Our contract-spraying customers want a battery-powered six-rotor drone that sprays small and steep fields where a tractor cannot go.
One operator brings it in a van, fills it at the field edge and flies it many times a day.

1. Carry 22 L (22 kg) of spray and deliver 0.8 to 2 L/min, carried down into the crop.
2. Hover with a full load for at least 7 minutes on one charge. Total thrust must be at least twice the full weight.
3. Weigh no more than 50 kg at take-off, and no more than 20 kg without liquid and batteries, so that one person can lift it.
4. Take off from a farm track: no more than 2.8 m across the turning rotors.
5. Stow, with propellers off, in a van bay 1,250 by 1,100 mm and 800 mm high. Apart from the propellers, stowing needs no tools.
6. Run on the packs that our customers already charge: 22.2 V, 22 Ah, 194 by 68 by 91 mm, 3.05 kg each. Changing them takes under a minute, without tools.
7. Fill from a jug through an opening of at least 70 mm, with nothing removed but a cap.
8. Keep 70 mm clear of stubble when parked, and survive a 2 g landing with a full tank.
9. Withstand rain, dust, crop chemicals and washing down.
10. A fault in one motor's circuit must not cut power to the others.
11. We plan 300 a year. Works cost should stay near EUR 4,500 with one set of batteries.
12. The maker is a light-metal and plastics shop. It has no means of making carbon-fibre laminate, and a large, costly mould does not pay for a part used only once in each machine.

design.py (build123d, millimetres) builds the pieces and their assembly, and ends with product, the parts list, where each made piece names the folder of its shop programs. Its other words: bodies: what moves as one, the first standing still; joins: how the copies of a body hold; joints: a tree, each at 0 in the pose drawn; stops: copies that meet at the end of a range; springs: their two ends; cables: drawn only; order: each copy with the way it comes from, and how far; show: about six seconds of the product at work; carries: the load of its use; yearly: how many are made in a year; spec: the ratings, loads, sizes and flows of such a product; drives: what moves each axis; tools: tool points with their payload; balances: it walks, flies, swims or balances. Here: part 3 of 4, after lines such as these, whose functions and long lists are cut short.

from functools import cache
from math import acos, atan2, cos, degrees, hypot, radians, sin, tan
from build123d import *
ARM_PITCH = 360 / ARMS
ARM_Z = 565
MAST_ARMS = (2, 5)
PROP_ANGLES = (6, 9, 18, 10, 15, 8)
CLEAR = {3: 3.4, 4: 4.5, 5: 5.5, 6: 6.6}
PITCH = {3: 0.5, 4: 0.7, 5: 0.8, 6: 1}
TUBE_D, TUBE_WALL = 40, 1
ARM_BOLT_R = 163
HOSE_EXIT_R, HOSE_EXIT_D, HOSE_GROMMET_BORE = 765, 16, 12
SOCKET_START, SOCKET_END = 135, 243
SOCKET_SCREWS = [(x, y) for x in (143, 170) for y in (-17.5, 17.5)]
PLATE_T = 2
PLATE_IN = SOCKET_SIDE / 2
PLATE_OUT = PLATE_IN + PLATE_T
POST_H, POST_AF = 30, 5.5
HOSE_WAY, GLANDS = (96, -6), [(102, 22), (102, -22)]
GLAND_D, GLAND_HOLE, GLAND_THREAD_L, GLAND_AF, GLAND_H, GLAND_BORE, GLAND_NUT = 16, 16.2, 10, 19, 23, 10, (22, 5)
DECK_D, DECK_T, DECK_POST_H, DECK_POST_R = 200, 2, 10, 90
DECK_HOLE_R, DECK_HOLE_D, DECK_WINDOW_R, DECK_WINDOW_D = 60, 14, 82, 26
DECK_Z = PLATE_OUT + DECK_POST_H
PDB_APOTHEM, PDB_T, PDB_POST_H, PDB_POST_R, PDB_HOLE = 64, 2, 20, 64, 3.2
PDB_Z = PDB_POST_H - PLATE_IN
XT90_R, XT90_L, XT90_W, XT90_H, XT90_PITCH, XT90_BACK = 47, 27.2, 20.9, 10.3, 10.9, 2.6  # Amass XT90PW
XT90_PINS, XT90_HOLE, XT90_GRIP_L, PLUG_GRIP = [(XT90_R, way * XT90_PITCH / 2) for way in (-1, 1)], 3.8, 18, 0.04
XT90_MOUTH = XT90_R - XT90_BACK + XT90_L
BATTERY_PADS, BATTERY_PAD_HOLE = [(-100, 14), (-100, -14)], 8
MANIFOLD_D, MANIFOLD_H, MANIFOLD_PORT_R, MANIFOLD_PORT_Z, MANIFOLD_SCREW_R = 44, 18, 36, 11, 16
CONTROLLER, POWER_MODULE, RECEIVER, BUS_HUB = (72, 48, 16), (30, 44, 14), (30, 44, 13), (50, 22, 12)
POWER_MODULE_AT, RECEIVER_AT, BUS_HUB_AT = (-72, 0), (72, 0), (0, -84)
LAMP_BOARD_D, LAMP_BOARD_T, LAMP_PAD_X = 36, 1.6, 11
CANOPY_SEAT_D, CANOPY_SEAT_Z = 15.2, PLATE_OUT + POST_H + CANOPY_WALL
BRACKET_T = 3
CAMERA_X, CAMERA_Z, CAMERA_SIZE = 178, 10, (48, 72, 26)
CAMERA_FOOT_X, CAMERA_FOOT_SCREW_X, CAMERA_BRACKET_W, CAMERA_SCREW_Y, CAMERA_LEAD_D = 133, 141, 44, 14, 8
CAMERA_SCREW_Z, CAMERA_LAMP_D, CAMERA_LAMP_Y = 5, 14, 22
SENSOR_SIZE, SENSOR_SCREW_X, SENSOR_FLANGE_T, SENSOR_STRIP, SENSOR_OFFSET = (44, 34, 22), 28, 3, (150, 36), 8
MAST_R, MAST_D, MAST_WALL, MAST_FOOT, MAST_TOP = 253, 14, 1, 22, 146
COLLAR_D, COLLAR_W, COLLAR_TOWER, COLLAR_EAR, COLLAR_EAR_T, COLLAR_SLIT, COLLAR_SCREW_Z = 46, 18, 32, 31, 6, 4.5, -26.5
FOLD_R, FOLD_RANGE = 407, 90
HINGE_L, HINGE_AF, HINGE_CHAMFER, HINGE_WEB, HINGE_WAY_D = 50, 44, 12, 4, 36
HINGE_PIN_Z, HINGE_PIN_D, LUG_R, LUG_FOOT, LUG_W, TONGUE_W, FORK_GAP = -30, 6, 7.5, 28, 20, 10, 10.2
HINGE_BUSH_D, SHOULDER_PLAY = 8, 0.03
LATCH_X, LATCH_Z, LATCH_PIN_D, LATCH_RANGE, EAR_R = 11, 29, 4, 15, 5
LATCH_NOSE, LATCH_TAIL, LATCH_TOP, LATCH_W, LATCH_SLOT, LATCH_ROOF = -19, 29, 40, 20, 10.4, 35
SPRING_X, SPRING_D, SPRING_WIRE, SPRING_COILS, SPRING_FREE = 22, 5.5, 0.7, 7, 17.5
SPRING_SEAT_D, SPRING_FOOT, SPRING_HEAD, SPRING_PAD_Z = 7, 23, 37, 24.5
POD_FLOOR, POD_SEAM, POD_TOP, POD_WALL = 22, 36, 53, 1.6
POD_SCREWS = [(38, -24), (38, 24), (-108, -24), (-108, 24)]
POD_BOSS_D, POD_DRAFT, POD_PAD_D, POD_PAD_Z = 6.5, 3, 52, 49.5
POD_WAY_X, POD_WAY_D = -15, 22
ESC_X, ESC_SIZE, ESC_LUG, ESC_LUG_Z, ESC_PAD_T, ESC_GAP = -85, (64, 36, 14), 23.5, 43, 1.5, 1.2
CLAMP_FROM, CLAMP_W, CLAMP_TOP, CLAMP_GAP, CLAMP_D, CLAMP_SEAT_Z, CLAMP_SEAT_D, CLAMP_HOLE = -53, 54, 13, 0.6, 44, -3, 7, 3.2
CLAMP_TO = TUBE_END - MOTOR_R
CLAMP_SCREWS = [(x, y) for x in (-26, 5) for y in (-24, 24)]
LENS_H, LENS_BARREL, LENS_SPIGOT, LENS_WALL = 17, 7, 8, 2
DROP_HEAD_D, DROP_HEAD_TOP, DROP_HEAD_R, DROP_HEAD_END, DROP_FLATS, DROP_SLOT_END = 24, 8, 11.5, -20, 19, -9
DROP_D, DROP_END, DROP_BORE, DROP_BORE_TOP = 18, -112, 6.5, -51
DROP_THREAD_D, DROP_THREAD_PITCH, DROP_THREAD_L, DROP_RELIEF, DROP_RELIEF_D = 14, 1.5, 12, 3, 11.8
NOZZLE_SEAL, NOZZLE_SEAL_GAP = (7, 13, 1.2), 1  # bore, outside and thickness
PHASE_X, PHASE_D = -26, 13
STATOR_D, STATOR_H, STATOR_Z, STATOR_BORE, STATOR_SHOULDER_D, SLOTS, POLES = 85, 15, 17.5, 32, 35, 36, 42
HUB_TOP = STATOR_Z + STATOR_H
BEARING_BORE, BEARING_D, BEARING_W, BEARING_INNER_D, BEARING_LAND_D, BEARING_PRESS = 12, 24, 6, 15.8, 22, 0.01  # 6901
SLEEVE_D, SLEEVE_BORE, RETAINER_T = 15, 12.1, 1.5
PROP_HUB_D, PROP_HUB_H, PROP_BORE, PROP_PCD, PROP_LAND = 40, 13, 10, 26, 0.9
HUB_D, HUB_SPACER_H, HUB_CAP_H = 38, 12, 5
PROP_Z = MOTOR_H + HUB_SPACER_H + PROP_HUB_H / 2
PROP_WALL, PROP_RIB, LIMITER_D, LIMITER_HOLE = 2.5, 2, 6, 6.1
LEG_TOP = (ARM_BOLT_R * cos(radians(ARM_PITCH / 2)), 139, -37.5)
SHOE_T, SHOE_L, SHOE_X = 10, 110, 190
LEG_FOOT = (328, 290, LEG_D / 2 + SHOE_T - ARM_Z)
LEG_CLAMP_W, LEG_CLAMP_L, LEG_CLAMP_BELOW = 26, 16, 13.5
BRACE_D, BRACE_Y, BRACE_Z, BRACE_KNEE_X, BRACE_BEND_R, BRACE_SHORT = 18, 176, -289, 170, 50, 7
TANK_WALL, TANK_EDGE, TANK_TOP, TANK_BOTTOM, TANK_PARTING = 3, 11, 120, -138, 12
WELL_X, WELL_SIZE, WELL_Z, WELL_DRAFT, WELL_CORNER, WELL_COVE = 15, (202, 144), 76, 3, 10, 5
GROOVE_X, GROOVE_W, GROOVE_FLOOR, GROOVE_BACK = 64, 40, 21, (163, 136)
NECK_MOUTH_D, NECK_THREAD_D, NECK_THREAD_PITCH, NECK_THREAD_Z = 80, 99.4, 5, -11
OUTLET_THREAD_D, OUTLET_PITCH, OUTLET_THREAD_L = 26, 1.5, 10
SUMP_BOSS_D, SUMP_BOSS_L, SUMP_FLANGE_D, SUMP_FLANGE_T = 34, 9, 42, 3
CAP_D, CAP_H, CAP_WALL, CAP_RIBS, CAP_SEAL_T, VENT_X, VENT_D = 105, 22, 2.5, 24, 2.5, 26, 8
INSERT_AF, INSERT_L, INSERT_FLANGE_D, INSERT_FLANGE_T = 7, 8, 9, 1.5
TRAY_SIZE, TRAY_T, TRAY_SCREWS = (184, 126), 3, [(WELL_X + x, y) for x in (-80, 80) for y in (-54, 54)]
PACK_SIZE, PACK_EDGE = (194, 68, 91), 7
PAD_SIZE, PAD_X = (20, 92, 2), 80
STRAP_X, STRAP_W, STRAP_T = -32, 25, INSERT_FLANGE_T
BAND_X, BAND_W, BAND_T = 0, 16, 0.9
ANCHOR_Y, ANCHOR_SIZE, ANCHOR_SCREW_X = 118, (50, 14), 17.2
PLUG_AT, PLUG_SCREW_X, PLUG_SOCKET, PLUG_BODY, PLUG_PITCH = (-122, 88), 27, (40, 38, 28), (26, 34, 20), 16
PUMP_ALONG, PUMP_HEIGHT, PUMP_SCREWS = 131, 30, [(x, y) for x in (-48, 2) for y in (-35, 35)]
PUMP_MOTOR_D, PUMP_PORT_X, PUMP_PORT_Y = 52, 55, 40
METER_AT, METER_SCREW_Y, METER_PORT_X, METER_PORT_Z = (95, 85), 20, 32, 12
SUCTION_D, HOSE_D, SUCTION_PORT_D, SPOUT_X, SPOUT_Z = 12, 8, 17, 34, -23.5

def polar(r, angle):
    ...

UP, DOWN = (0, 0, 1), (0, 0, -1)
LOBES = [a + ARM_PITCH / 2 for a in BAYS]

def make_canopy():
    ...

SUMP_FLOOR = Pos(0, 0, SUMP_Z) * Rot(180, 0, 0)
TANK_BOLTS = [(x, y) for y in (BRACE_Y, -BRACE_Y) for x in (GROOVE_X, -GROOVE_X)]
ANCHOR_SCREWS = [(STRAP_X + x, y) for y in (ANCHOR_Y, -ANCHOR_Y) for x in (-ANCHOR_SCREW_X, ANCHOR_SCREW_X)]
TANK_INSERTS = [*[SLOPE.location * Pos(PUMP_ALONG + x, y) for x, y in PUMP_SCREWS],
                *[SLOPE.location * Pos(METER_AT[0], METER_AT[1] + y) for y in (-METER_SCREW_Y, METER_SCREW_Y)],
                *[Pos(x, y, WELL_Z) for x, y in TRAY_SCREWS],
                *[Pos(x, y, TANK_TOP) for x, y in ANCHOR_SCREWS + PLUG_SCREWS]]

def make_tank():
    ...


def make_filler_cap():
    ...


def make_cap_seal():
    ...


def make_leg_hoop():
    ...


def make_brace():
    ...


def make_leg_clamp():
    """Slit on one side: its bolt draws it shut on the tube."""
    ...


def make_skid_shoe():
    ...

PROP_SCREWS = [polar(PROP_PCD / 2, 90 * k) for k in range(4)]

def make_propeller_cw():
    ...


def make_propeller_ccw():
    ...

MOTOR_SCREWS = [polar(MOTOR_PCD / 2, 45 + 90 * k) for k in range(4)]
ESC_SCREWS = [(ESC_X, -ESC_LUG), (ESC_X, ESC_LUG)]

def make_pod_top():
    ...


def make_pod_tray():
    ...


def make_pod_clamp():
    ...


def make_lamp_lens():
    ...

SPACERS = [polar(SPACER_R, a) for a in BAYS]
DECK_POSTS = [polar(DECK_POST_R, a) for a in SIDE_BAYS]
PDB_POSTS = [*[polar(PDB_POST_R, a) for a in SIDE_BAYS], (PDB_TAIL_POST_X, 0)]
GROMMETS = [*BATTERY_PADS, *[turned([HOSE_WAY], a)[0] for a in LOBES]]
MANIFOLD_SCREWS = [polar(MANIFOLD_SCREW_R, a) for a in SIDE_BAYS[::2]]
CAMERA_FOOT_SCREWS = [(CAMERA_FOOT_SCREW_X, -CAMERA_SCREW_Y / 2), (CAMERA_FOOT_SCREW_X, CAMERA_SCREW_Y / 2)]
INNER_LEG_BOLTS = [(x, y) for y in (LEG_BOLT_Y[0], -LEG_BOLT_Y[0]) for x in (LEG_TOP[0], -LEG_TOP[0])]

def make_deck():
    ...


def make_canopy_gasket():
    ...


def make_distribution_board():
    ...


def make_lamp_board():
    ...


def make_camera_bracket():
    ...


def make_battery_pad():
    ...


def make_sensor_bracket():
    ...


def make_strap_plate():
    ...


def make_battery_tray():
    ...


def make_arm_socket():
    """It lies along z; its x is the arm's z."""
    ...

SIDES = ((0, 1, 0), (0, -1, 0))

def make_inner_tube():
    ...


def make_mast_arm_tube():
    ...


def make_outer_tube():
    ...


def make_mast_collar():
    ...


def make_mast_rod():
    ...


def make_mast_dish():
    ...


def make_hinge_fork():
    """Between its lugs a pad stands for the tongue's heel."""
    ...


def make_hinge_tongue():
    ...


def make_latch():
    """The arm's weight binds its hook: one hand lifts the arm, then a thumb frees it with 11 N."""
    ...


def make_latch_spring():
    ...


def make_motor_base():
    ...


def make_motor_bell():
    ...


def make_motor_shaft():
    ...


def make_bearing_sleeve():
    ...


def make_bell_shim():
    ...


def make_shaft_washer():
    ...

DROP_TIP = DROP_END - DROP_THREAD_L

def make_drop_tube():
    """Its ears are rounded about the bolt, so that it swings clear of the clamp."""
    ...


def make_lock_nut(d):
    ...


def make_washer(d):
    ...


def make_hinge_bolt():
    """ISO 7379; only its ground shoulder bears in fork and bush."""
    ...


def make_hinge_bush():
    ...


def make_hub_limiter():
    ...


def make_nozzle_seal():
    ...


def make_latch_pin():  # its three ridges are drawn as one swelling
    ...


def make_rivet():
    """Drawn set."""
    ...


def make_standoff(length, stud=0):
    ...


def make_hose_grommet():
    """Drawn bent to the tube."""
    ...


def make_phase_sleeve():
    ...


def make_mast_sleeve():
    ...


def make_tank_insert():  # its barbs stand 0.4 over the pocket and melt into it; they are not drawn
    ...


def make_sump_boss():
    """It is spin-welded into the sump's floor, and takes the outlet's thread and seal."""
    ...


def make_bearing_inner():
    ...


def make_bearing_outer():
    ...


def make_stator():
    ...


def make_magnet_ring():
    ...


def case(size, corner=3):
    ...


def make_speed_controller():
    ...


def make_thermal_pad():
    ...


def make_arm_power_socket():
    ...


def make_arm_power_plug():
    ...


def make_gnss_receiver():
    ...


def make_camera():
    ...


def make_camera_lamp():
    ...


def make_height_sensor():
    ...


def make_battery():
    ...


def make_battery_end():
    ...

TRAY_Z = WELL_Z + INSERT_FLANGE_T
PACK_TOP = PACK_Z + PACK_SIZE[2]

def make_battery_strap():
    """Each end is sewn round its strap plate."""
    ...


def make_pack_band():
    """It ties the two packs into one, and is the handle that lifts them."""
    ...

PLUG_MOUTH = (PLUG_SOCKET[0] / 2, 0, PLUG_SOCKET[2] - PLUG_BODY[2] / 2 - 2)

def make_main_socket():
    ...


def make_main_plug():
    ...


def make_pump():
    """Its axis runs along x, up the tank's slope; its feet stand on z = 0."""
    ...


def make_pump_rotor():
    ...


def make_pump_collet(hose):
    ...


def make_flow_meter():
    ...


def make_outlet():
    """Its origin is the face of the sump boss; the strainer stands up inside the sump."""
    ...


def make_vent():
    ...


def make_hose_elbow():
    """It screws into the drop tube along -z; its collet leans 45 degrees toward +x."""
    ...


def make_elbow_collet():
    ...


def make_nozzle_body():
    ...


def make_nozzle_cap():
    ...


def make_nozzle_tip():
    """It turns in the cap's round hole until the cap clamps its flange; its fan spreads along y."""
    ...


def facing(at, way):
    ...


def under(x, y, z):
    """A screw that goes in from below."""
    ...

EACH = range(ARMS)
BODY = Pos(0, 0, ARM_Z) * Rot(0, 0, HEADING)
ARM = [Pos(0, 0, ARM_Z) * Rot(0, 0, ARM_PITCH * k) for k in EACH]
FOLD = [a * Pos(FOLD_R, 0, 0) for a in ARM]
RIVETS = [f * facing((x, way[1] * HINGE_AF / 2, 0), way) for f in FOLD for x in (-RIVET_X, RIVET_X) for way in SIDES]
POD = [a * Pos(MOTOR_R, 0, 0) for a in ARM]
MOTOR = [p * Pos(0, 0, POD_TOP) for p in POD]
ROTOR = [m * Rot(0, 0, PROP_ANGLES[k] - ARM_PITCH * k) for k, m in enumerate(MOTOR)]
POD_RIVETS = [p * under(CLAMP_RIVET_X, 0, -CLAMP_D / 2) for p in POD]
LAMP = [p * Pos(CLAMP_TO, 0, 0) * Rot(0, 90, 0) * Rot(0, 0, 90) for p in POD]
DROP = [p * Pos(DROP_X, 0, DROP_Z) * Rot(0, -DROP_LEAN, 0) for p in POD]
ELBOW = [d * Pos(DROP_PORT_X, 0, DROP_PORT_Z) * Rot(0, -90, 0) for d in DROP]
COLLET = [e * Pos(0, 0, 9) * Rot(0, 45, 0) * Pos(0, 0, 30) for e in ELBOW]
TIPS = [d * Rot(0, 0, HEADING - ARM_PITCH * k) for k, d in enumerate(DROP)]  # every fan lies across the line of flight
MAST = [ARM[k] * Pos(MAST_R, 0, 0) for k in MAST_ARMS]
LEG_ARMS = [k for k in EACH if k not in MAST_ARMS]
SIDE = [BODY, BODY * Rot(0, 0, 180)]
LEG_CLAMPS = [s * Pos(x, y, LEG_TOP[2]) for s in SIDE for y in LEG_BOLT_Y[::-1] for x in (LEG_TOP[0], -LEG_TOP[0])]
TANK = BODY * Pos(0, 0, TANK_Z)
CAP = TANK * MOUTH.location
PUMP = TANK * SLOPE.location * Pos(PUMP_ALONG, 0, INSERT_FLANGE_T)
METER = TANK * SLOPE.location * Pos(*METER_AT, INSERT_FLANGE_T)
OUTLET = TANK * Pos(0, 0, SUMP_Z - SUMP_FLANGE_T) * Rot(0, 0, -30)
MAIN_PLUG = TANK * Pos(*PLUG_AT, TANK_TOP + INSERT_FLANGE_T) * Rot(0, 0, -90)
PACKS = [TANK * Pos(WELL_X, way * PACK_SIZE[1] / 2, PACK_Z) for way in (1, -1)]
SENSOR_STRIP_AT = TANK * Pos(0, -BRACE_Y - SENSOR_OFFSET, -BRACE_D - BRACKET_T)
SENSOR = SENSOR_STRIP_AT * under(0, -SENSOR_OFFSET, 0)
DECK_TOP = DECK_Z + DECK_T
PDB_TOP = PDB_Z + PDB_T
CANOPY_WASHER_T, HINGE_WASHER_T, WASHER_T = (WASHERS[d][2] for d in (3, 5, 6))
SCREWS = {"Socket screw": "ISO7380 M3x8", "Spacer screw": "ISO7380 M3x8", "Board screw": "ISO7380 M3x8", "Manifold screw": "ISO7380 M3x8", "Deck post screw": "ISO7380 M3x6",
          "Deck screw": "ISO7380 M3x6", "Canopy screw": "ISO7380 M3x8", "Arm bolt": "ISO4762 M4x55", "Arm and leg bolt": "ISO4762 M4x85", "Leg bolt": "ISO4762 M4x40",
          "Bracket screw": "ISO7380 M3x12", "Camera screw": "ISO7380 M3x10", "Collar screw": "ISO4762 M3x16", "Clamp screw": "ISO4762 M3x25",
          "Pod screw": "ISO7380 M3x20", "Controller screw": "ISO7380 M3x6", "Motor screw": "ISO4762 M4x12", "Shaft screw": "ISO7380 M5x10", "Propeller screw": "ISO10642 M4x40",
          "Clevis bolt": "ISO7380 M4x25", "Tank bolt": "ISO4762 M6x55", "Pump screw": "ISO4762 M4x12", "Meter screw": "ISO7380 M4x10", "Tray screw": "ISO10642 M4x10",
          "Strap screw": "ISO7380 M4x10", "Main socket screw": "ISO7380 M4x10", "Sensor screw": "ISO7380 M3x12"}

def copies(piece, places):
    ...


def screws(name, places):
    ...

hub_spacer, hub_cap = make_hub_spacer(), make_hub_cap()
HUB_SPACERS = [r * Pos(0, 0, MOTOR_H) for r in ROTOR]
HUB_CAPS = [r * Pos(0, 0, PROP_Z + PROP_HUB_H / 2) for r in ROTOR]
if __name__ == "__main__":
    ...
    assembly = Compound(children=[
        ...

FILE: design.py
        *copies(make_standoff(PDB_POST_H), [BODY * Pos(x, y, -PLATE_IN) for x, y in PDB_POSTS]),  # Board post
        BODY * Pos(0, 0, PDB_Z) * make_distribution_board(),  # Distribution board-1
        *screws("Board screw", [BODY * under(x, y, -PLATE_OUT) for x, y in PDB_POSTS] + [BODY * Pos(x, y, PDB_TOP) for x, y in PDB_POSTS]),  # Board screw
        *copies(make_arm_power_socket(), [a * Pos(0, 0, PDB_TOP) for a in ARM]),  # Arm power socket
        *copies(make_arm_power_plug(), [a * Pos(0, 0, PDB_TOP) for a in ARM]),  # Arm power plug
        *copies(make_standoff(DECK_POST_H), [BODY * Pos(x, y, PLATE_OUT) for x, y in DECK_POSTS]),  # Deck post
        *screws("Deck post screw", [BODY * under(x, y, PLATE_IN) for x, y in DECK_POSTS]),  # Deck post screw
        BODY * Pos(0, 0, DECK_Z) * make_deck(),  # Deck-1
        *screws("Deck screw", [BODY * Pos(x, y, DECK_TOP) for x, y in DECK_POSTS]),  # Deck screw
        BODY * Pos(0, 0, DECK_TOP) * case(CONTROLLER),  # Flight controller-1
        BODY * Pos(*POWER_MODULE_AT, DECK_TOP) * case(POWER_MODULE),  # Power module-1
        BODY * Pos(*RECEIVER_AT, DECK_TOP) * case(RECEIVER),  # Receiver-1
        BODY * Pos(*BUS_HUB_AT, DECK_TOP) * case(BUS_HUB),  # Bus hub-1
        BODY * make_camera_bracket(),  # Camera bracket-1
        *screws("Bracket screw", [BODY * Pos(x, y, PLATE_OUT) for x, y in CAMERA_FOOT_SCREWS]),  # Bracket screw
        *copies(make_lock_nut(3), [BODY * under(x, y, PLATE_IN - BRACKET_T) for x, y in CAMERA_FOOT_SCREWS]),  # Bracket nut
        BODY * make_camera(),  # Camera-1
        *copies(make_camera_lamp(), [BODY * facing((CAMERA_X + CAMERA_SIZE[0], way * CAMERA_LAMP_Y, CAMERA_Z), (1, 0, 0)) for way in (1, -1)]),  # Camera lamp
        *screws("Camera screw", [BODY * facing((CAMERA_X - BRACKET_T, way * CAMERA_SCREW_Y, CAMERA_SCREW_Z), (-1, 0, 0)) for way in (1, -1)]),  # Camera screw
        BODY * Pos(0, 0, PLATE_OUT) * make_canopy_gasket(),  # Canopy gasket-1
        Pos(0, 0, ARM_Z) * make_canopy(),  # Canopy-1
        *copies(make_washer(3), [BODY * Pos(x, y, CANOPY_SEAT_Z) for x, y in SPACERS]),  # Canopy washer
        *screws("Canopy screw", [BODY * Pos(x, y, CANOPY_SEAT_Z + CANOPY_WASHER_T) for x, y in SPACERS]),  # Canopy screw

        *copies(make_arm_socket(), [a * Plane((0, 0, 0), x_dir=UP, z_dir=(1, 0, 0)).location for a in ARM]),  # Arm socket
        *screws("Socket screw", [a * under(x, y, -PLATE_OUT) for a in ARM for x, y in SOCKET_SCREWS] + [a * Pos(x, y, PLATE_OUT) for a in ARM for x, y in SOCKET_SCREWS]),  # Socket screw
        *copies(make_inner_tube(), [ARM[k] for k in LEG_ARMS]),  # Inner tube
        *copies(make_mast_arm_tube(), [ARM[k] for k in MAST_ARMS]),  # Mast arm tube
        *screws("Arm bolt", [ARM[k] * under(ARM_BOLT_R, 0, -PLATE_OUT) for k in MAST_ARMS]),  # Arm bolt
        *screws("Arm and leg bolt", [ARM[k] * under(ARM_BOLT_R, 0, LEG_TOP[2] - LEG_CLAMP_BELOW) for k in LEG_ARMS]),  # Arm and leg bolt
        *copies(make_lock_nut(4), [a * Pos(ARM_BOLT_R, 0, PLATE_OUT) for a in ARM]),  # Arm nut
        *copies(make_mast_collar(), MAST),  # Mast collar
        *screws("Collar screw", [m * facing((0, COLLAR_SLIT / 2 + COLLAR_EAR_T, COLLAR_SCREW_Z), (0, 1, 0)) for m in MAST]),  # Collar screw
        *copies(make_mast_sleeve(), MAST),  # Mast lead sleeve
        *copies(make_mast_rod(), MAST),  # Mast rod
        *copies(make_mast_dish(), [m * Pos(0, 0, MAST_TOP) for m in MAST]),  # Mast dish
        *copies(make_gnss_receiver(), [m * Pos(0, 0, MAST_TOP) for m in MAST]),  # Satellite receiver

        *copies(make_hinge_fork(), FOLD),  # Hinge fork
        *copies(make_hinge_tongue(), FOLD),  # Hinge tongue
        *copies(make_rivet(), RIVETS + POD_RIVETS),  # Rivet
        *copies(make_hinge_bush(), [f * facing((0, -TONGUE_W / 2, HINGE_PIN_Z), SIDES[0]) for f in FOLD]),  # Hinge bush
        *copies(make_hinge_bolt(), [f * facing((0, LUG_W / 2, HINGE_PIN_Z), SIDES[0]) for f in FOLD]),  # Hinge bolt
        *copies(make_washer(5), [f * facing((0, -LUG_W / 2, HINGE_PIN_Z), SIDES[1]) for f in FOLD]),  # Hinge washer
        *copies(make_lock_nut(5), [f * facing((0, -LUG_W / 2 - HINGE_WASHER_T, HINGE_PIN_Z), SIDES[1]) for f in FOLD]),  # Hinge nut
        *copies(make_latch(), FOLD),  # Latch
        *copies(make_latch_pin(), [f * facing((LATCH_X, -LATCH_W / 2, LATCH_Z), SIDES[0]) for f in FOLD]),  # Latch pin
        *copies(make_latch_spring(), [f * Pos(SPRING_X, 0, SPRING_FOOT) for f in FOLD]),  # Latch spring
        *copies(make_outer_tube(), ARM),  # Outer tube
        *copies(make_hose_grommet(), [a * Pos(HOSE_EXIT_R, 0, 0) for a in ARM]),  # Hose grommet

        *copies(make_pod_clamp(), POD),  # Pod clamp
        *copies(make_pod_tray(), POD),  # Pod tray
        *copies(make_pod_top(), POD),  # Pod top
        *screws("Clamp screw", [p * under(x, y, CLAMP_SEAT_Z) for p in POD for x, y in CLAMP_SCREWS]),  # Clamp screw
        *screws("Pod screw", [p * under(x, y, POD_FLOOR) for p in POD for x, y in POD_SCREWS]),  # Pod screw
        *copies(make_thermal_pad(), POD),  # Thermal pad
        *copies(make_speed_controller(), POD),  # Speed controller
        *screws("Controller screw", [p * under(x, y, ESC_LUG_Z - 2) for p in POD for x, y in ESC_SCREWS]),  # Controller screw
        *copies(make_lamp_lens(), LAMP),  # Lamp lens
        *copies(make_lamp_board(), [l * Pos(0, 0, -LENS_SPIGOT - LAMP_BOARD_T) for l in LAMP]),  # Lamp board

        *copies(make_motor_base(), MOTOR),  # Motor base
        *screws("Motor screw", [p * under(x, y, POD_PAD_Z) for p in POD for x, y in MOTOR_SCREWS]),  # Motor screw
        *copies(make_phase_sleeve(), [m * Pos(PHASE_X, 0, 0) for m in MOTOR]),  # Phase lead sleeve
        *copies(make_stator(), MOTOR),  # Stator
        *copies(make_bearing_outer(), [m * Pos(0, 0, z) for m in MOTOR for z in (0, HUB_TOP - BEARING_W)]),  # Bearing outer ring
        *copies(make_bearing_inner(), [m * Pos(0, 0, z) for m in MOTOR for z in (0, HUB_TOP - BEARING_W)]),  # Bearing inner ring
        *copies(make_bearing_sleeve(), ROTOR),  # Bearing sleeve
        *copies(make_bell_shim(), ROTOR),  # Bell shim
        *copies(make_motor_shaft(), ROTOR),  # Motor shaft
        *copies(make_motor_bell(), ROTOR),  # Motor bell
        *copies(make_magnet_ring(), ROTOR),  # Magnet ring
        *copies(make_shaft_washer(), ROTOR),  # Shaft washer
        *screws("Shaft screw", [r * under(0, 0, -RETAINER_T) for r in ROTOR]),  # Shaft screw
        *copies(hub_spacer, HUB_SPACERS[::2]),  # Black hub spacer
        *copies(hub_spacer, HUB_SPACERS[1::2]),  # Silver hub spacer
        *copies(make_propeller_cw(), [r * Pos(0, 0, PROP_Z) for r in ROTOR[::2]]),  # Clockwise propeller
        *copies(make_propeller_ccw(), [r * Pos(0, 0, PROP_Z) for r in ROTOR[1::2]]),  # Anticlockwise propeller
        *copies(make_hub_limiter(), [r * Pos(x, y, PROP_Z) for r in ROTOR for x, y in PROP_SCREWS]),  # Hub limiter
        *copies(hub_cap, HUB_CAPS[::2]),  # Black hub cap
        *copies(hub_cap, HUB_CAPS[1::2]),  # Silver hub cap
        *screws("Propeller screw", [c * Pos(x, y, HUB_CAP_H) for c in HUB_CAPS for x, y in PROP_SCREWS]),  # Propeller screw

        *copies(make_drop_tube(), DROP),  # Drop tube
        *screws("Clevis bolt", [d * facing((0, DROP_FLATS / 2, 0), SIDES[0]) for d in DROP]),  # Clevis bolt
        *copies(make_lock_nut(4), [d * facing((0, -DROP_FLATS / 2, 0), SIDES[1]) for d in DROP]),  # Clevis nut
        *copies(make_hose_elbow(), ELBOW),  # Hose elbow
        *copies(make_elbow_collet(), COLLET),  # Elbow collet
        *copies(make_nozzle_seal(), DROP),  # Nozzle seal
        *copies(make_nozzle_body(), DROP),  # Nozzle body
        *copies(make_nozzle_cap(), DROP),  # Nozzle cap
        *copies(make_nozzle_tip(), TIPS),  # Nozzle tip

        *copies(make_leg_hoop(), SIDE),  # Leg hoop
        *copies(make_brace(), SIDE),  # Brace
        *copies(make_leg_clamp(), LEG_CLAMPS),  # Leg clamp
        *screws("Leg bolt", [BODY * under(x, y, LEG_TOP[2] - LEG_CLAMP_BELOW) for x, y in INNER_LEG_BOLTS]),  # Leg bolt
        *copies(make_lock_nut(4), [BODY * Pos(x, y, -PLATE_IN) for x, y in INNER_LEG_BOLTS]),  # Leg nut
        *copies(make_skid_shoe(), [s * Pos(x, *LEG_FOOT[1:]) for s in SIDE for x in (-SHOE_X, SHOE_X)]),  # Skid shoe

        TANK * make_tank(),  # Tank-1
        *copies(make_tank_insert(), [TANK * place for place in TANK_INSERTS]),  # Tank insert
        TANK * SUMP_FLOOR * make_sump_boss(),  # Sump boss-1
        CAP * make_filler_cap(),  # Filler cap-1
        CAP * make_cap_seal(),  # Cap seal-1
        CAP * Pos(VENT_X, 0, 0) * make_vent(),  # Vent-1
        OUTLET * make_outlet(),  # Outlet-1
        PUMP * make_pump(),  # Pump-1
        PUMP * make_pump_rotor(),  # Pump rotor-1

        PUMP * facing((PUMP_PORT_X, PUMP_PORT_Y, PUMP_HEIGHT), SIDES[0]) * make_pump_collet(SUCTION_D),  # Pump inlet collet-1
        PUMP * facing((PUMP_PORT_X, -PUMP_PORT_Y, PUMP_HEIGHT), SIDES[1]) * make_pump_collet(HOSE_D),  # Pump outlet collet-1
        *screws("Pump screw", [PUMP * Pos(x, y, 4) for x, y in PUMP_SCREWS]),  # Pump screw
        METER * make_flow_meter(),  # Flow meter-1
        *screws("Meter screw", [METER * Pos(0, y, 3) for y in (-METER_SCREW_Y, METER_SCREW_Y)]),  # Meter screw
        *screws("Tank bolt", [TANK * Pos(x, y, GROOVE_FLOOR + WASHER_T) for x, y in TANK_BOLTS]),  # Tank bolt
        *copies(make_washer(6), [TANK * Pos(x, y, GROOVE_FLOOR) for x, y in TANK_BOLTS] + [TANK * under(x, y, -BRACE_D) for x, y in TANK_BOLTS[:2]]),  # Tank washer
        *copies(make_lock_nut(6), [TANK * under(x, y, -BRACE_D - (WASHER_T if y > 0 else BRACKET_T)) for x, y in TANK_BOLTS]),  # Tank nut
        SENSOR_STRIP_AT * make_sensor_bracket(),  # Sensor bracket-1
        SENSOR * make_height_sensor(),  # Height sensor-1
        *screws("Sensor screw", [SENSOR * Pos(x, 0, SENSOR_FLANGE_T) for x in (-SENSOR_SCREW_X, SENSOR_SCREW_X)]),  # Sensor screw
        *copies(make_lock_nut(3), [SENSOR * under(x, 0, -BRACKET_T) for x in (-SENSOR_SCREW_X, SENSOR_SCREW_X)]),  # Sensor nut

        TANK * Pos(WELL_X, 0, TRAY_Z) * make_battery_tray(),  # Battery tray-1
        *screws("Tray screw", [TANK * Pos(x, y, TRAY_Z + TRAY_T) for x, y in TRAY_SCREWS]),  # Tray screw
        *copies(make_battery_pad(), [TANK * Pos(WELL_X + x, 0, TRAY_Z + TRAY_T) for x in (-PAD_X, PAD_X)]),  # Battery pad
        *copies(make_battery(), PACKS),  # Battery
        *copies(make_battery_end(), PACKS),  # Battery end panel
        TANK * Pos(BAND_X, 0, 0) * make_pack_band(),  # Pack band-1
        TANK * Pos(STRAP_X, 0, 0) * make_battery_strap(),  # Battery strap-1
        *copies(make_strap_plate(), [TANK * Pos(STRAP_X, y, TANK_TOP + STRAP_T) for y in (ANCHOR_Y, -ANCHOR_Y)]),  # Strap plate
        *screws("Strap screw", [TANK * Pos(x, y, TANK_TOP + STRAP_T + BRACKET_T) for x, y in ANCHOR_SCREWS]),  # Strap screw
        MAIN_PLUG * make_main_socket(),  # Main socket-1
        MAIN_PLUG * make_main_plug(),  # Main plug-1
        *screws("Main socket screw", [MAIN_PLUG * Pos(x, 0, 3) for x in (-PLUG_SCREW_X, PLUG_SCREW_X)]),  # Main socket screw
    ])


# ---------------------------------------------------------------- product
def at(place, *point):
    return [round(v, 3) for v in (place * Pos(*point)).position]


def toward(place, *way):
    return [round(v, 5) for v in ((place * Pos(*way)).position - place.position).normalized()]


def of(name, k, each=1):
    """The copies of a piece that belong to arm k."""
    return [f"{name}-{k * each + j + 1}" for j in range(each)]


def one(name, k):
    return f"{name}-{k + 1}"


def every(name, count):
    return of(name, 0, count)


def handed(k, black, silver):
    return one(silver if k % 2 else black, k // 2)


def inner_tube(k):
    return one("Mast arm tube", MAST_ARMS.index(k)) if k in MAST_ARMS else one("Inner tube", LEG_ARMS.index(k))


def hub(k):
    return [handed(k, "Black hub spacer", "Silver hub spacer"), handed(k, "Clockwise propeller", "Anticlockwise propeller"), handed(k, "Black hub cap", "Silver hub cap")]


def made(folder, material, finish, **more):
    return {"folder": folder, "material": material, "finish": finish, **more}


def bought(name, material, finish, grams, **more):
    return {"bought": name, "material": material, "finish": finish, "grams": grams, **more}


def thread(male, d, pitch, start, end):
    return {"male": male, "d": d, "pitch": pitch, "from": list(start), "to": list(end)}


ALUMINIUM, STRONG, LAMINATE, SHEET = "aluminium 6061-T6", "aluminium 7075-T6", "phenolic laminate", "aluminium 5052-H32"
BLACK, CARBON, PLASTIC, SILVER = "#1c1c1e anodised", "#1e1f21 plastic", "black plastic", "#c4c6c6 paint"
MOTOR_KIT = "frameless brushless outrunner motor 8515, 120 KV, 44.4 V, 100 A peak, 36 slots, 42 poles"
PUMP_UNIT = "brushless motor 48 V 60 W with diaphragm pump head, 5 L/min, 10 bar, with driver, pressure switch and push-in ports of 12 and 8 mm"
NOZZLE = "spray nozzle 110-0067 flat fan, 0.26 L/min at 3 bar, with 0.5 bar drip valve, round-hole bayonet cap and turnable tip, M14 x 1.5"
PACK = "lithium polymer battery 6S 22.2 V 22 Ah 25C, with 4 AWG leads, short-circuit protection board and thermistor"
CAMERA = "pilot's camera 12 V 6 W with two LED lamps, IP67"
ELBOW_UNIT = "push-in elbow 45 degree M6, 8 mm tube, swivelling, 10 bar"
PIECES = {
    "Canopy": made("canopy", "ASA", "#ee3528 plastic"),
    "Canopy gasket": made("canopy_gasket", "foam", "black foam"),
    "Bottom plate": made("bottom_plate", STRONG, BLACK),
    "Top plate": made("top_plate", STRONG, BLACK),
    "Deck": made("deck", LAMINATE, CARBON),
    "Spacer": made("spacer", ALUMINIUM, BLACK),
    "Distribution board": made("distribution_board", "FR4", "green"),
    "Camera bracket": made("camera_bracket", SHEET, BLACK),
    "Arm socket": made("arm_socket", ALUMINIUM, BLACK),
    "Inner tube": made("inner_tube", STRONG, BLACK),
    "Mast arm tube": made("mast_arm_tube", STRONG, BLACK),
    "Outer tube": made("outer_tube", STRONG, BLACK),
    "Mast collar": made("mast_collar", ALUMINIUM, BLACK),
    "Mast rod": made("mast_rod", ALUMINIUM, BLACK),
    "Mast dish": made("mast_dish", ALUMINIUM, BLACK),
    "Hinge fork": made("hinge_fork", ALUMINIUM, BLACK),
    "Hinge tongue": made("hinge_tongue", ALUMINIUM, BLACK),
    "Latch": made("latch", ALUMINIUM, BLACK),
    "Latch spring": made("latch_spring", "stainless steel 304", "stainless steel"),
    "Pod clamp": made("pod_clamp", ALUMINIUM, "aluminium"),
    "Pod tray": made("pod_tray", "aluminium A380", SILVER),
    "Pod top": made("pod_top", "aluminium A380", SILVER),
    "Lamp lens": made("lamp_lens", "PC", "#2fe889 plastic"),
    "Lamp board": made("lamp_board", "FR4", "white"),
    "Motor base": made("motor_base", ALUMINIUM, BLACK),
    "Motor bell": made("motor_bell", ALUMINIUM, BLACK),
    "Motor shaft": made("motor_shaft", "stainless steel 420", "stainless steel"),
    "Bearing sleeve": made("bearing_sleeve", STRONG, "aluminium"),
    "Bell shim": made("bell_shim", "stainless steel 303", "stainless steel"),
    "Shaft washer": made("shaft_washer", "stainless steel 303", "stainless steel"),
    "Black hub spacer": made("hub_spacer", ALUMINIUM, BLACK),
    "Silver hub spacer": made("hub_spacer", ALUMINIUM, "aluminium"),
    "Black hub cap": made("hub_cap", ALUMINIUM, BLACK),
    "Silver hub cap": made("hub_cap", ALUMINIUM, "aluminium"),
    "Clockwise propeller": made("propeller_cw", "PA6-GF30", "#45474d plastic"),
    "Anticlockwise propeller": made("propeller_ccw", "PA6-GF30", "#45474d plastic"),
    "Drop tube": made("drop_tube", "acetal (POM)", PLASTIC),
    "Leg hoop": made("leg_hoop", ALUMINIUM, "black paint"),
    "Brace": made("brace", ALUMINIUM, "black paint"),
    "Leg clamp": made("leg_clamp", ALUMINIUM, BLACK),
    "Skid shoe": made("skid_shoe", "foam", "black foam"),  # closed-cell EPDM sponge
    "Tank": made("tank", "HDPE", "#ecece6 plastic"),
    "Filler cap": made("filler_cap", "PP", "#1668d6 plastic"),
    "Cap seal": made("cap_seal", "foam", "black foam"),  # closed-cell EPDM sponge
    "Sensor bracket": made("sensor_bracket", SHEET, BLACK),
    "Battery tray": made("battery_tray", LAMINATE, CARBON),
    "Battery pad": made("battery_pad", "foam", "black foam"),
    "Strap plate": made("strap_plate", SHEET, BLACK),
    **{name: {"bought": size, "finish": "stainless steel"} for name, size in SCREWS.items()},
    **{name: {"bought": f"ISO10511 M{d}", "finish": "stainless steel"} for name, d in (("Bracket nut", 3), ("Sensor nut", 3), ("Arm nut", 4), ("Leg nut", 4), ("Clevis nut", 4), ("Hinge nut", 5), ("Tank nut", 6))},
    "Tank washer": {"bought": "ISO7089 M6", "finish": "stainless steel"},
    "Hinge washer": {"bought": "ISO7089 M5", "finish": "stainless steel"},
    "Canopy washer": {"bought": "NYLON M3", "finish": "white plastic"},
    "Hinge bolt": bought(f"shoulder screw {HINGE_PIN_D} x {LUG_W}, M5, ISO 7379, 12.9, zinc flake", "alloy steel 12.9", "zinc steel", 8.2, threads=[thread(True, 5, PITCH[5], (0, 0, -LUG_W - 2.4), (0, 0, -LUG_W - 9.5))]),
    "Hinge bush": bought(f"wrapped composite bush {HINGE_PIN_D} x {HINGE_BUSH_D} x {TONGUE_W}, bronze-backed", "bronze and PTFE", "bronze", 1.7),
    "Hub limiter": bought(f"aluminium spacer {CLEAR[4]} x {LIMITER_D} x {PROP_HUB_H}", "aluminium", "aluminium", 0.45),
    "Nozzle seal": bought("flat seal 7 x 13 x 1.2, FKM", "rubber FKM", "black rubber", 0.2),
    "Latch pin": bought(f"centre-grooved pin {LATCH_PIN_D} x {LATCH_W}, ISO 8742, stainless", "stainless steel 303", "stainless steel", 2),
    "Bearing outer ring": {"bought": "BEARING 6901"},
    "Bearing inner ring": {"bought": "BEARING 6901"},
    "Rivet": bought("closed-end blind rivet 3 x 7, dome head, sealed", "aluminium AlMg3.5", "aluminium", 0.3, set=True),
    "Tank insert": bought("heat-set insert M4 with knurled barbs, hexagon 7 x 8 with a collar, stainless", "stainless steel 304", "stainless steel", 2.5, threads=[thread(False, 4, PITCH[4], (0, 0, INSERT_FLANGE_T), (0, 0, -INSERT_L))]),
    "Sump boss": bought("spin-weld tank boss for a 34 mm hole, HDPE, with a stainless thread M26 x 1.5", "HDPE", "#ecece6 plastic", 16, threads=[thread(False, OUTLET_THREAD_D, OUTLET_PITCH, (0, 0, SUMP_FLANGE_T), (0, 0, -SUMP_BOSS_L))]),
    "Canopy post": bought("male-female hexagon standoff M3 x 30 + 9, 5.5 across flats, aluminium", "aluminium", "aluminium", 2.2, threads=[thread(True, 3, 0.5, (0, 0, 0), (0, 0, -9)), thread(False, 3, 0.5, (0, 0, POST_H), (0, 0, POST_H - 10))]),
    "Board post": bought("hexagon standoff M3 x 20, female-female, 5.5 across flats, brass", "brass", "brass", 3.52, threads=[thread(False, 3, 0.5, (0, 0, z), (0, 0, PDB_POST_H / 2)) for z in (0, PDB_POST_H)]),
    "Deck post": bought("hexagon standoff M3 x 10, female-female, 5.5 across flats, brass", "brass", "brass", 1.76, threads=[thread(False, 3, 0.5, (0, 0, z), (0, 0, DECK_POST_H / 2)) for z in (0, DECK_POST_H)]),
    "Grommet": bought("quick-fit grommet with a lead-in cone, hole 20, bore 15, panel 2", "rubber", "black rubber", 1.7),
    "Hose grommet": bought("quick-fit grommet, hole 16, bore 12, panel 1", "rubber", "black rubber", 0.8),
    "Cable gland": bought("cable gland M16 x 1.5 with 10 mm thread and an insert for one or two leads, nylon, IP68", "PA6", PLASTIC, 6.4, threads=[thread(True, GLAND_D, 1.5, (0, 0, 0), (0, 0, -GLAND_THREAD_L))]),
    "Gland nut": bought("locknut M16 x 1.5, nylon", "PA6", PLASTIC, 1.3, threads=[thread(False, GLAND_D, 1.5, (0, 0, 0), (0, 0, GLAND_NUT[1]))]),
    "Phase lead sleeve": bought("silicone cable bush for a 13 mm hole, bore 11, 7 long", "silicone", "black rubber", 0.3),
    "Mast lead sleeve": bought("silicone cable bush for an 8 mm hole, bore 6, 6 long", "silicone", "black rubber", 0.1),
    "Stator": bought(MOTOR_KIT, "electrical steel and copper", "copper", 260),
    "Magnet ring": bought(MOTOR_KIT, "steel", "blackened steel", 120),
    "Speed controller": bought("potted sensorless speed controller 14S 80 A, 120 A peak, with 12 V lamp output", "aluminium", PLASTIC, 75),
    "Thermal pad": bought("self-adhesive thermal pad 64 x 36 x 1.5, 3 W/mK", "silicone", "grey rubber", 8),
    "Arm power socket": bought("Amass XT90PW-M board connector, 90 A", "PA6", "yellow plastic", 8),
    "Arm power plug": bought("Amass XT90H-F cable connector, 90 A", "PA6", "yellow plastic", 7),
    "Flight controller": bought("flight controller for crop sprayers 5 V 5 W, with gyroscopes, accelerometers, barometer and a 5 V pulse input for a flow meter", "aluminium", PLASTIC, 87),
    "Power module": bought("power module 14S to 5 V 3 A and 12 V 3 A, fused, with voltage sensing", "aluminium", PLASTIC, 41),
    "Receiver": bought("2.4 GHz 12-channel receiver 12 V 2 W, with telemetry and video link", "ABS", "dark grey plastic", 20),
    "Bus hub": bought("CAN bus hub 12 V, 6 ports", "ABS", PLASTIC, 18),
    "Satellite receiver": bought("satellite receiver with compass 5 V 0.5 W, IP67", "ASA", "white plastic", 32),
    "Camera": bought(CAMERA, "ABS", PLASTIC, 55, threads=[thread(False, 3, 0.5, (CAMERA_X, y, CAMERA_SCREW_Z), (CAMERA_X + 8, y, CAMERA_SCREW_Z)) for y in (-CAMERA_SCREW_Y, CAMERA_SCREW_Y)]),
    "Camera lamp": bought(CAMERA, "PC", "white plastic", 1),
    "Height sensor": bought("laser rangefinder 12 V 1 W, 40 m, IP67", "ABS", PLASTIC, 50),
    "Battery": bought(PACK, "lithium polymer", "#b4b6ba plastic", 3045),
    "Battery end panel": bought(PACK, "ABS", "#26282c plastic", 5),
    "Pack band": bought("hook-and-loop band 16 x 500", "fabric", "black fabric", 6),
    "Battery strap": bought("webbing strap 25 mm with cam buckle, 1.5 kN", "fabric", "black fabric", 25),
    "Main socket": bought("anti-spark battery socket with flange, 300 A, 600 A for 10 s, 5.6 ohm precharge", "PA6", "#14162a plastic", 60),
    "Main plug": bought("anti-spark battery plug, 300 A, 600 A for 10 s", "PA6", "#14162a plastic", 40),
    "Pump": bought(PUMP_UNIT, "PA6-GF30", PLASTIC, 320),
    "Pump rotor": bought(PUMP_UNIT, "steel", "steel", 66),
    **{name: bought(PUMP_UNIT, "acetal (POM)", "#1f6fd8 plastic", 1) for name in ("Pump inlet collet", "Pump outlet collet")},
    "Flow meter": bought("turbine flow meter 5 V, 0.3 to 6 L/min, 12 mm push-in ports", "acetal (POM)", PLASTIC, 30),
    "Outlet": bought("tank outlet M26 x 1.5 with seal, 100 mesh strainer and 12 mm push-in port", "PP", PLASTIC, 18, threads=[thread(True, OUTLET_THREAD_D, OUTLET_PITCH, (0, 0, 0), (0, 0, OUTLET_THREAD_L))]),
    "Vent": bought("snap-in tank breather valve for an 8 mm hole, with a sealing lip and a filter on a stalk", "PP", "white plastic", 2),
    "Manifold": bought("push-in manifold, one inlet and six outlets for 8 mm tube, 10 bar", "PBT-GF30", PLASTIC, 36, threads=[thread(False, 3, 0.5, (x, y, 0), (x, y, -8)) for x, y in MANIFOLD_SCREWS]),
    "Hose elbow": bought(ELBOW_UNIT, "PBT-GF30", PLASTIC, 8, threads=[thread(True, 6, 1, (0, 0, 0), (0, 0, -4))]),
    "Elbow collet": bought(ELBOW_UNIT, "acetal (POM)", "#2a3fc0 plastic", 0.5),
    "Nozzle body": bought(NOZZLE, "PP", PLASTIC, 20, threads=[thread(False, DROP_THREAD_D, DROP_THREAD_PITCH, (0, 0, DROP_END), (0, 0, DROP_TIP - NOZZLE_SEAL_GAP))]),
    "Nozzle cap": bought(NOZZLE, "acetal (POM)", "#f5cf12 plastic", 6),
    "Nozzle tip": bought(NOZZLE, "acetal (POM)", "#f5cf12 plastic", 1),
}

INSERTS = every("Tank insert", len(TANK_INSERTS))
BODIES, JOINTS, STOPS, SPRINGS, DRIVES = {"frame": ["Bottom plate-1"]}, [], [], [], []
# Glue is epoxy on tubes and masts, a 180 C epoxy in the motors, and silicone that can be cut free on lamps and lead sleeves.
# The tank bolts pass through hollow tube and plastic: their lock nuts are drawn to 1 N m only.
JOINS = [["Canopy gasket-1", "Top plate-1", "glue"], ["Vent-1", "Filler cap-1", "snap"], ["Cap seal-1", "Filler cap-1", "press"],
         ["Main plug-1", "Main socket-1", "press"],  # this plug and the arms' are held by sprung contacts and pull out by hand
         *[[unit + "-1", "Deck-1", "glue"] for unit in ("Flight controller", "Power module", "Receiver", "Bus hub")],  # on foam tape
         ["Sump boss-1", "Tank-1", "weld"], *[[copy, "Tank-1", "press"] for copy in INSERTS],
         *[[copy, "Battery tray-1", "glue"] for copy in every("Battery pad", 2)],
         *[[copy, "Bottom plate-1", "snap"] for copy in every("Grommet", len(GROMMETS))],
         *[["Pack band-1", copy, "tie"] for copy in every("Battery", 2)],  # closed by hook and loop
         *[[one("Battery end panel", j), one("Battery", j), "glue"] for j in range(2)],  # the pack comes with its panel
         *[[one("Brace", j), one("Leg hoop", j), "weld"] for j in range(2)],  # TIG; the tubes are bent soft, and each side frame is aged after welding
         *[[one("Skid shoe", j), one("Leg hoop", j // 2), "glue"] for j in range(4)]]
for j, k in enumerate(MAST_ARMS):
    JOINS += [[one("Mast collar", j), inner_tube(k), "clamp"], *[[one(name, j), one("Mast collar", j), "glue"] for name in ("Mast rod", "Mast lead sleeve")],
              [one("Mast dish", j), one("Mast rod", j), "glue"], [one("Satellite receiver", j), one("Mast dish", j), "glue"]]
STOW_SKEW = 10
ACROSS = [(ARM_PITCH * k + 90 + STOW_SKEW - PROP_ANGLES[k] + 90) % 180 - 90 for k in EACH]
for k in EACH:
    arm, latch, rotor, across = f"arm {k + 1}", f"latch {k + 1}", f"rotor {k + 1}", toward(ARM[k], 0, 1, 0)
    BODIES[arm] = [*[one(name, k) for name in ("Hinge tongue", "Hinge bush", "Outer tube", "Hose grommet", "Latch pin", "Latch spring", "Pod clamp", "Pod tray", "Pod top", "Thermal pad", "Speed controller", "Lamp lens", "Lamp board",
                                              "Motor base", "Phase lead sleeve", "Stator", "Drop tube", "Clevis bolt", "Clevis nut", "Hose elbow", "Elbow collet", "Nozzle seal", "Nozzle body", "Nozzle cap", "Nozzle tip")],
                   *of("Rivet", k, 4)[2:], one("Rivet", len(RIVETS) + k), *of("Clamp screw", k, 4), *of("Pod screw", k, 4), *of("Controller screw", k, 2), *of("Motor screw", k, 4), *of("Bearing outer ring", k, 2)]
    BODIES[latch] = [one("Latch", k)]
    BODIES[rotor] = [*[one(name, k) for name in ("Motor shaft", "Motor bell", "Magnet ring", "Bearing sleeve", "Bell shim", "Shaft washer", "Shaft screw")], *hub(k), *of("Bearing inner ring", k, 2), *of("Hub limiter", k, 4), *of("Propeller screw", k, 4)]
    JOINS += [[one(a, k), one(b, k), how] for a, b, how in (("Outer tube", "Hinge tongue", "glue"), ("Latch pin", "Hinge tongue", "press"), ("Pod clamp", "Outer tube", "clamp"), ("Lamp lens", "Outer tube", "glue"),
                                                           ("Lamp board", "Lamp lens", "glue"), ("Stator", "Motor base", "glue"), ("Magnet ring", "Motor bell", "glue"), ("Motor shaft", "Motor bell", "press"),
                                                           ("Arm power plug", "Arm power socket", "press"), ("Thermal pad", "Pod top", "glue"), ("Phase lead sleeve", "Motor base", "glue"),
                                                           ("Hose grommet", "Outer tube", "snap"), ("Hinge bush", "Hinge tongue", "press"))]
    JOINS += [[inner_tube(k), one("Arm socket", k), "glue"], [inner_tube(k), one("Hinge fork", k), "glue"], [one("Arm power socket", k), "Distribution board-1", "solder"],
              *[[ring, one("Motor base", k), "press"] for ring in of("Bearing outer ring", k, 2)]]
    JOINTS += [{"name": f"fold {k + 1}", "type": "hinge", "on": "frame", "moves": arm, "at": at(FOLD[k], 0, 0, HINGE_PIN_Z), "axis": across, "range": [0, FOLD_RANGE],
                "after": {latch: LATCH_RANGE, rotor: ACROSS[k]}, "holds_by": [one("Latch", k), one("Hinge fork", k)]},  # once unlatched, a hand lowers the arm to its stop
               {"name": latch, "type": "hinge", "on": arm, "moves": latch, "at": at(FOLD[k], LATCH_X, 0, LATCH_Z), "axis": across, "range": [0, LATCH_RANGE]},
               {"name": rotor, "type": "hinge", "on": arm, "moves": rotor, "at": at(MOTOR[k], 0, 0, HUB_TOP / 2), "axis": [0, 0, 1]}]
    STOPS += [{"joint": f"fold {k + 1}", "at": end, "between": [one("Hinge tongue", k), one("Hinge fork", k)]} for end in (0, FOLD_RANGE)]
    STOPS += [{"joint": latch, "at": end, "between": [one("Latch", k), one("Hinge tongue", k)]} for end in (0, LATCH_RANGE)]
    SPRINGS += [{"copy": one("Latch spring", k), "from": [arm, at(FOLD[k], SPRING_X, 0, SPRING_FOOT)], "to": [latch, at(FOLD[k], SPRING_X, 0, SPRING_HEAD)]}]
    DRIVES += [{"joint": rotor, "by": [one("Stator", k), one("Magnet ring", k)], "rated": 3.2, "peak": 6, "speed": 4400 * 6}]  # 0.08 N m/A at 40 and 75 A; loaded hover takes 2.45 N m at 2650 rpm
BODIES["filler cap"] = ["Filler cap-1", "Cap seal-1", "Vent-1"]
JOINTS += [{"name": "cap", "type": "screw", "on": "frame", "moves": "filler cap", "at": at(CAP, 0, 0, 0), "axis": toward(CAP, *UP), "pitch": NECK_THREAD_PITCH, "range": [0, 720],
            "comes_out": True, "holds_by": ["Cap seal-1", "Tank-1"]}]
BODIES["pump rotor"] = ["Pump rotor-1"]
JOINTS += [{"name": "pump", "type": "hinge", "on": "frame", "moves": "pump rotor", "at": at(PUMP, -30, 0, PUMP_HEIGHT), "axis": toward(PUMP, 1, 0, 0)}]
DRIVES += [{"joint": "pump", "by": ["Pump-1", "Pump rotor-1"], "rated": 0.15, "peak": 0.3, "speed": 3000 * 6}]


# Rails
#   44.4 V: two 6S 22 Ah packs (550 A) in series: 112 A in loaded hover (9 minutes), 168 A at the drives' rating, 456 A for seconds at their peak.
#           4 AWG through the 300 A anti-spark plug (600 A for 10 s) to the distribution board, whose planes have the leads' section.
#           The packs' protection boards open on a short; no common fuse can stop all six rotors at once.
#           Pulling the plug cuts every drive; the handset disarms them. There is no stop button.
#   44.4 V to each speed controller, 19 A in hover, 28 A rated and 76 A at peak (82% efficient): its own 80 A fuse, a 90 A XT90 and a 10 AWG pair.
#   44.4 V, 2 A behind a 5 A fuse, to the pump's own driver; 44.4 V, 1 A behind a 3 A fuse, to the power module.
#   5 V 3 A from the power module: flight controller, and through it the satellite receivers and the flow meter.
#   12 V 3 A from the power module: receiver, and through it the camera; bus hub, and through it the height sensor.
#   12 V 60 mA from each speed controller to its lamp board.
# Loads and inputs
#   Motors 1 to 6: speed controller in the pod, three 12 AWG phase wires (31 A in hover, 75 A peak); throttle by the arm's signal lead. No brakes or encoders.
#   Pump: flow demand from the flight controller by way of the distribution board, in the pump's three-core lead, through the left gland.
#   Satellite receivers: leads down the masts to the flight controller. Camera: lead to the receiver.
#   Flow meter: lead through the right gland to the flight controller's pulse input. Height sensor: through the same gland to the bus hub.
# The signal, sensor and phase leads end in their units' own plugs, which are not drawn
# The canopy sheds rain and the boards are varnished. Every spray joint lies outside the body: only unbroken hoses pass through it.
def run(body, place, *points):
    """Points of a cable on one body: x, y, z and, where it matters, the way it heads."""
    return [[body, at(place, *p[:3]), *([toward(place, *p[3])] if len(p) > 3 else [])] for p in points]


def cable(d, finish, *runs):
    return {"d": d, "finish": finish, "through": [point for part in runs for point in part]}


OUT, IN = (1, 0, 0), (-1, 0, 0)
RED, WIRE, HOSE = "red rubber", "black rubber", "clear"
MAIN_D, ARM_LEAD_D, PHASE_LEAD_D = 11, 5.5, 4.5  # 4, 10 and 12 AWG in silicone
FOLD_WAY_R, COIL_R, COIL_PITCH, COIL_TURN = 11.5, 13, 100, 780
ESC_FACE = ESC_X + ESC_SIZE[0] / 2
MANIFOLD_Z = -PLATE_OUT - MANIFOLD_PORT_Z
LAMP_BACK = CLAMP_TO - LENS_SPIGOT - LAMP_BOARD_T


def through_arm(k, beside_bolt, angle, end):
    """Low through the fold, which draws out 38 mm at most, then in a loose coil that pays out 50 mm."""
    coil = [(FOLD_R + HINGE_L + 10 + COIL_PITCH * turn / 360, *polar(COIL_R, angle + turn)) for turn in range(0, COIL_TURN + 1, 60)]
    low = polar(FOLD_WAY_R, angle)
    return (run("frame", ARM[k], (SOCKET_START, *beside_bolt, OUT), (ARM_BOLT_R + 10, *beside_bolt, OUT), (FOLD_R - 100, *low, OUT), (FOLD_R - 20, *low, OUT))
            + run(f"arm {k + 1}", ARM[k], (FOLD_R + 20, *low, OUT), *coil, (HOSE_EXIT_R - 35, *end, OUT)))


def down_from_deck(k, y, z):
    """From the flight controller through the deck's hole over arm k."""
    side = CONTROLLER[1] / 2 if k in MAST_ARMS else CONTROLLER[0] / 2 / cos(radians(LOBES[0])) - abs(y) * 0.6
    return run("frame", ARM[k], (side, y, DECK_TOP + 10, OUT), (DECK_HOLE_R - 11, y, DECK_TOP + 10, OUT), (DECK_HOLE_R, y, DECK_Z + 1, DOWN), (DECK_HOLE_R, y, z + 13, DOWN), (DECK_HOLE_R + 13, y, z, OUT))


CABLES = []
for k in EACH:
    arm = f"arm {k + 1}"
    for way, colour in ((1, RED), (-1, WIRE)):
        CABLES += [cable(ARM_LEAD_D, colour, run("frame", ARM[k], (XT90_MOUTH + XT90_GRIP_L, -way * XT90_PITCH / 2, PDB_TOP + XT90_H / 2, OUT)), through_arm(k, (-way * 8, 6), 270 - way * 17, (-way * 5, 2)),
                         run(arm, POD[k], (POD_WAY_X - 19, -way * 5, 0, OUT), (POD_WAY_X, -way * 5, 19, UP), (POD_WAY_X - 19, -way * 11, 39, IN), (ESC_FACE, -way * 13, 39.5, IN))),
                   cable(1.6, colour, run(arm, POD[k], (ESC_FACE, way * 14, 45.5, OUT), (POD_WAY_X - 4, way * 14, 42, (1, 0, -0.7)), (POD_WAY_X + 6, way * 3, 21, (0.5, 0, -1)), (LAMP_BACK - 8, way * LAMP_PAD_X, 0, OUT), (LAMP_BACK, way * LAMP_PAD_X, 0, OUT)))]
    CABLES += [cable(3, "white rubber", down_from_deck(k, 2, 14), through_arm(k, (5, 13), 320, (0, 12)),
                     run(arm, POD[k], (POD_WAY_X - 18, 0, 8, OUT), (POD_WAY_X - 7, 0, 19, UP), (POD_WAY_X - 18, 0, 30, IN), (ESC_FACE + 1, 0, 27, IN), (ESC_FACE - 9, 0, POD_TOP - POD_WALL - ESC_GAP - ESC_SIZE[2], UP))),
               cable(HOSE_D, HOSE, run("frame", ARM[k], (MANIFOLD_PORT_R, 0, MANIFOLD_Z, OUT), (HOSE_WAY[0] - 26, -3, MANIFOLD_Z - 4, OUT), (*HOSE_WAY, PLATE_T / 2 - PLATE_OUT, (0.5, 0, 1))),
                     through_arm(k, (-9, -5), 205, (0, -7)), run(arm, ARM[k], (HOSE_EXIT_R, 0, -TUBE_D / 2, (1, 0, -1.6))), run(arm, COLLET[k], (0, 0, 4, DOWN)))]
    CABLES += [cable(PHASE_LEAD_D, WIRE, run(arm, POD[k], (ESC_FACE, 2.2 * y, 38.5, OUT), (PHASE_X + x - 14, 2 * y, 38.5, OUT), (PHASE_X + x, y, POD_TOP - 0.5, UP), (PHASE_X + x, y, POD_TOP + 3, UP), (PHASE_X + x - 4, y, POD_TOP + STATOR_Z - 3.5, (-1, 0, 1.2))))
               for x, y in (polar(2.7, angle) for angle in (60, 180, 300))]
for k in MAST_ARMS:
    CABLES += [cable(3, WIRE, down_from_deck(k, -2, 14), run("frame", ARM[k], (SOCKET_START, -5, 13, OUT), (ARM_BOLT_R + 10, -5, 13, OUT), (MAST_R - 12, 0, 7, OUT), (MAST_R, 0, 19, UP), (MAST_R, 0, MAST_TOP, UP)))]
PACK_BACK = WELL_X - PACK_SIZE[0] / 2
LOOP_R, LOOP_Y, LOOP_Z = 36, 20, PACK_TOP - 12  # the plus lead comes back to the plug in a loop, which gives as the plug is pulled
LOOP_X = PLUG_AT[0] + PLUG_PITCH / 2 - LOOP_R
PACK_LEADS = [[(PACK_BACK, LOOP_Y + LOOP_R, LOOP_Z, IN), (LOOP_X, LOOP_Y + LOOP_R, LOOP_Z, IN), (LOOP_X - LOOP_R, LOOP_Y, LOOP_Z - 3, (0, -1, -0.1)),
               (LOOP_X, LOOP_Y - LOOP_R, LOOP_Z - 8, (1, 0, -0.1)), (LOOP_X + LOOP_R, LOOP_Y, LOOP_Z - 20, (0, 1, -0.3))],
              [(PACK_BACK, -18, PACK_TOP - 44, IN)]]
for way, colour, pad, lead in zip((1, -1), (RED, WIRE), BATTERY_PADS, PACK_LEADS):
    y = way * PLUG_PITCH / 2
    CABLES += [cable(MAIN_D, colour, run("frame", TANK, *lead), run("frame", MAIN_PLUG, (PLUG_MOUTH[0] + PLUG_BODY[0], y, PLUG_MOUTH[2], IN))),
               cable(MAIN_D, colour, run("frame", MAIN_PLUG, (-6, y, PLUG_SOCKET[2], UP)), run("frame", BODY, (*pad, -PLATE_OUT - 2, UP), (*pad, PDB_Z, UP)))]
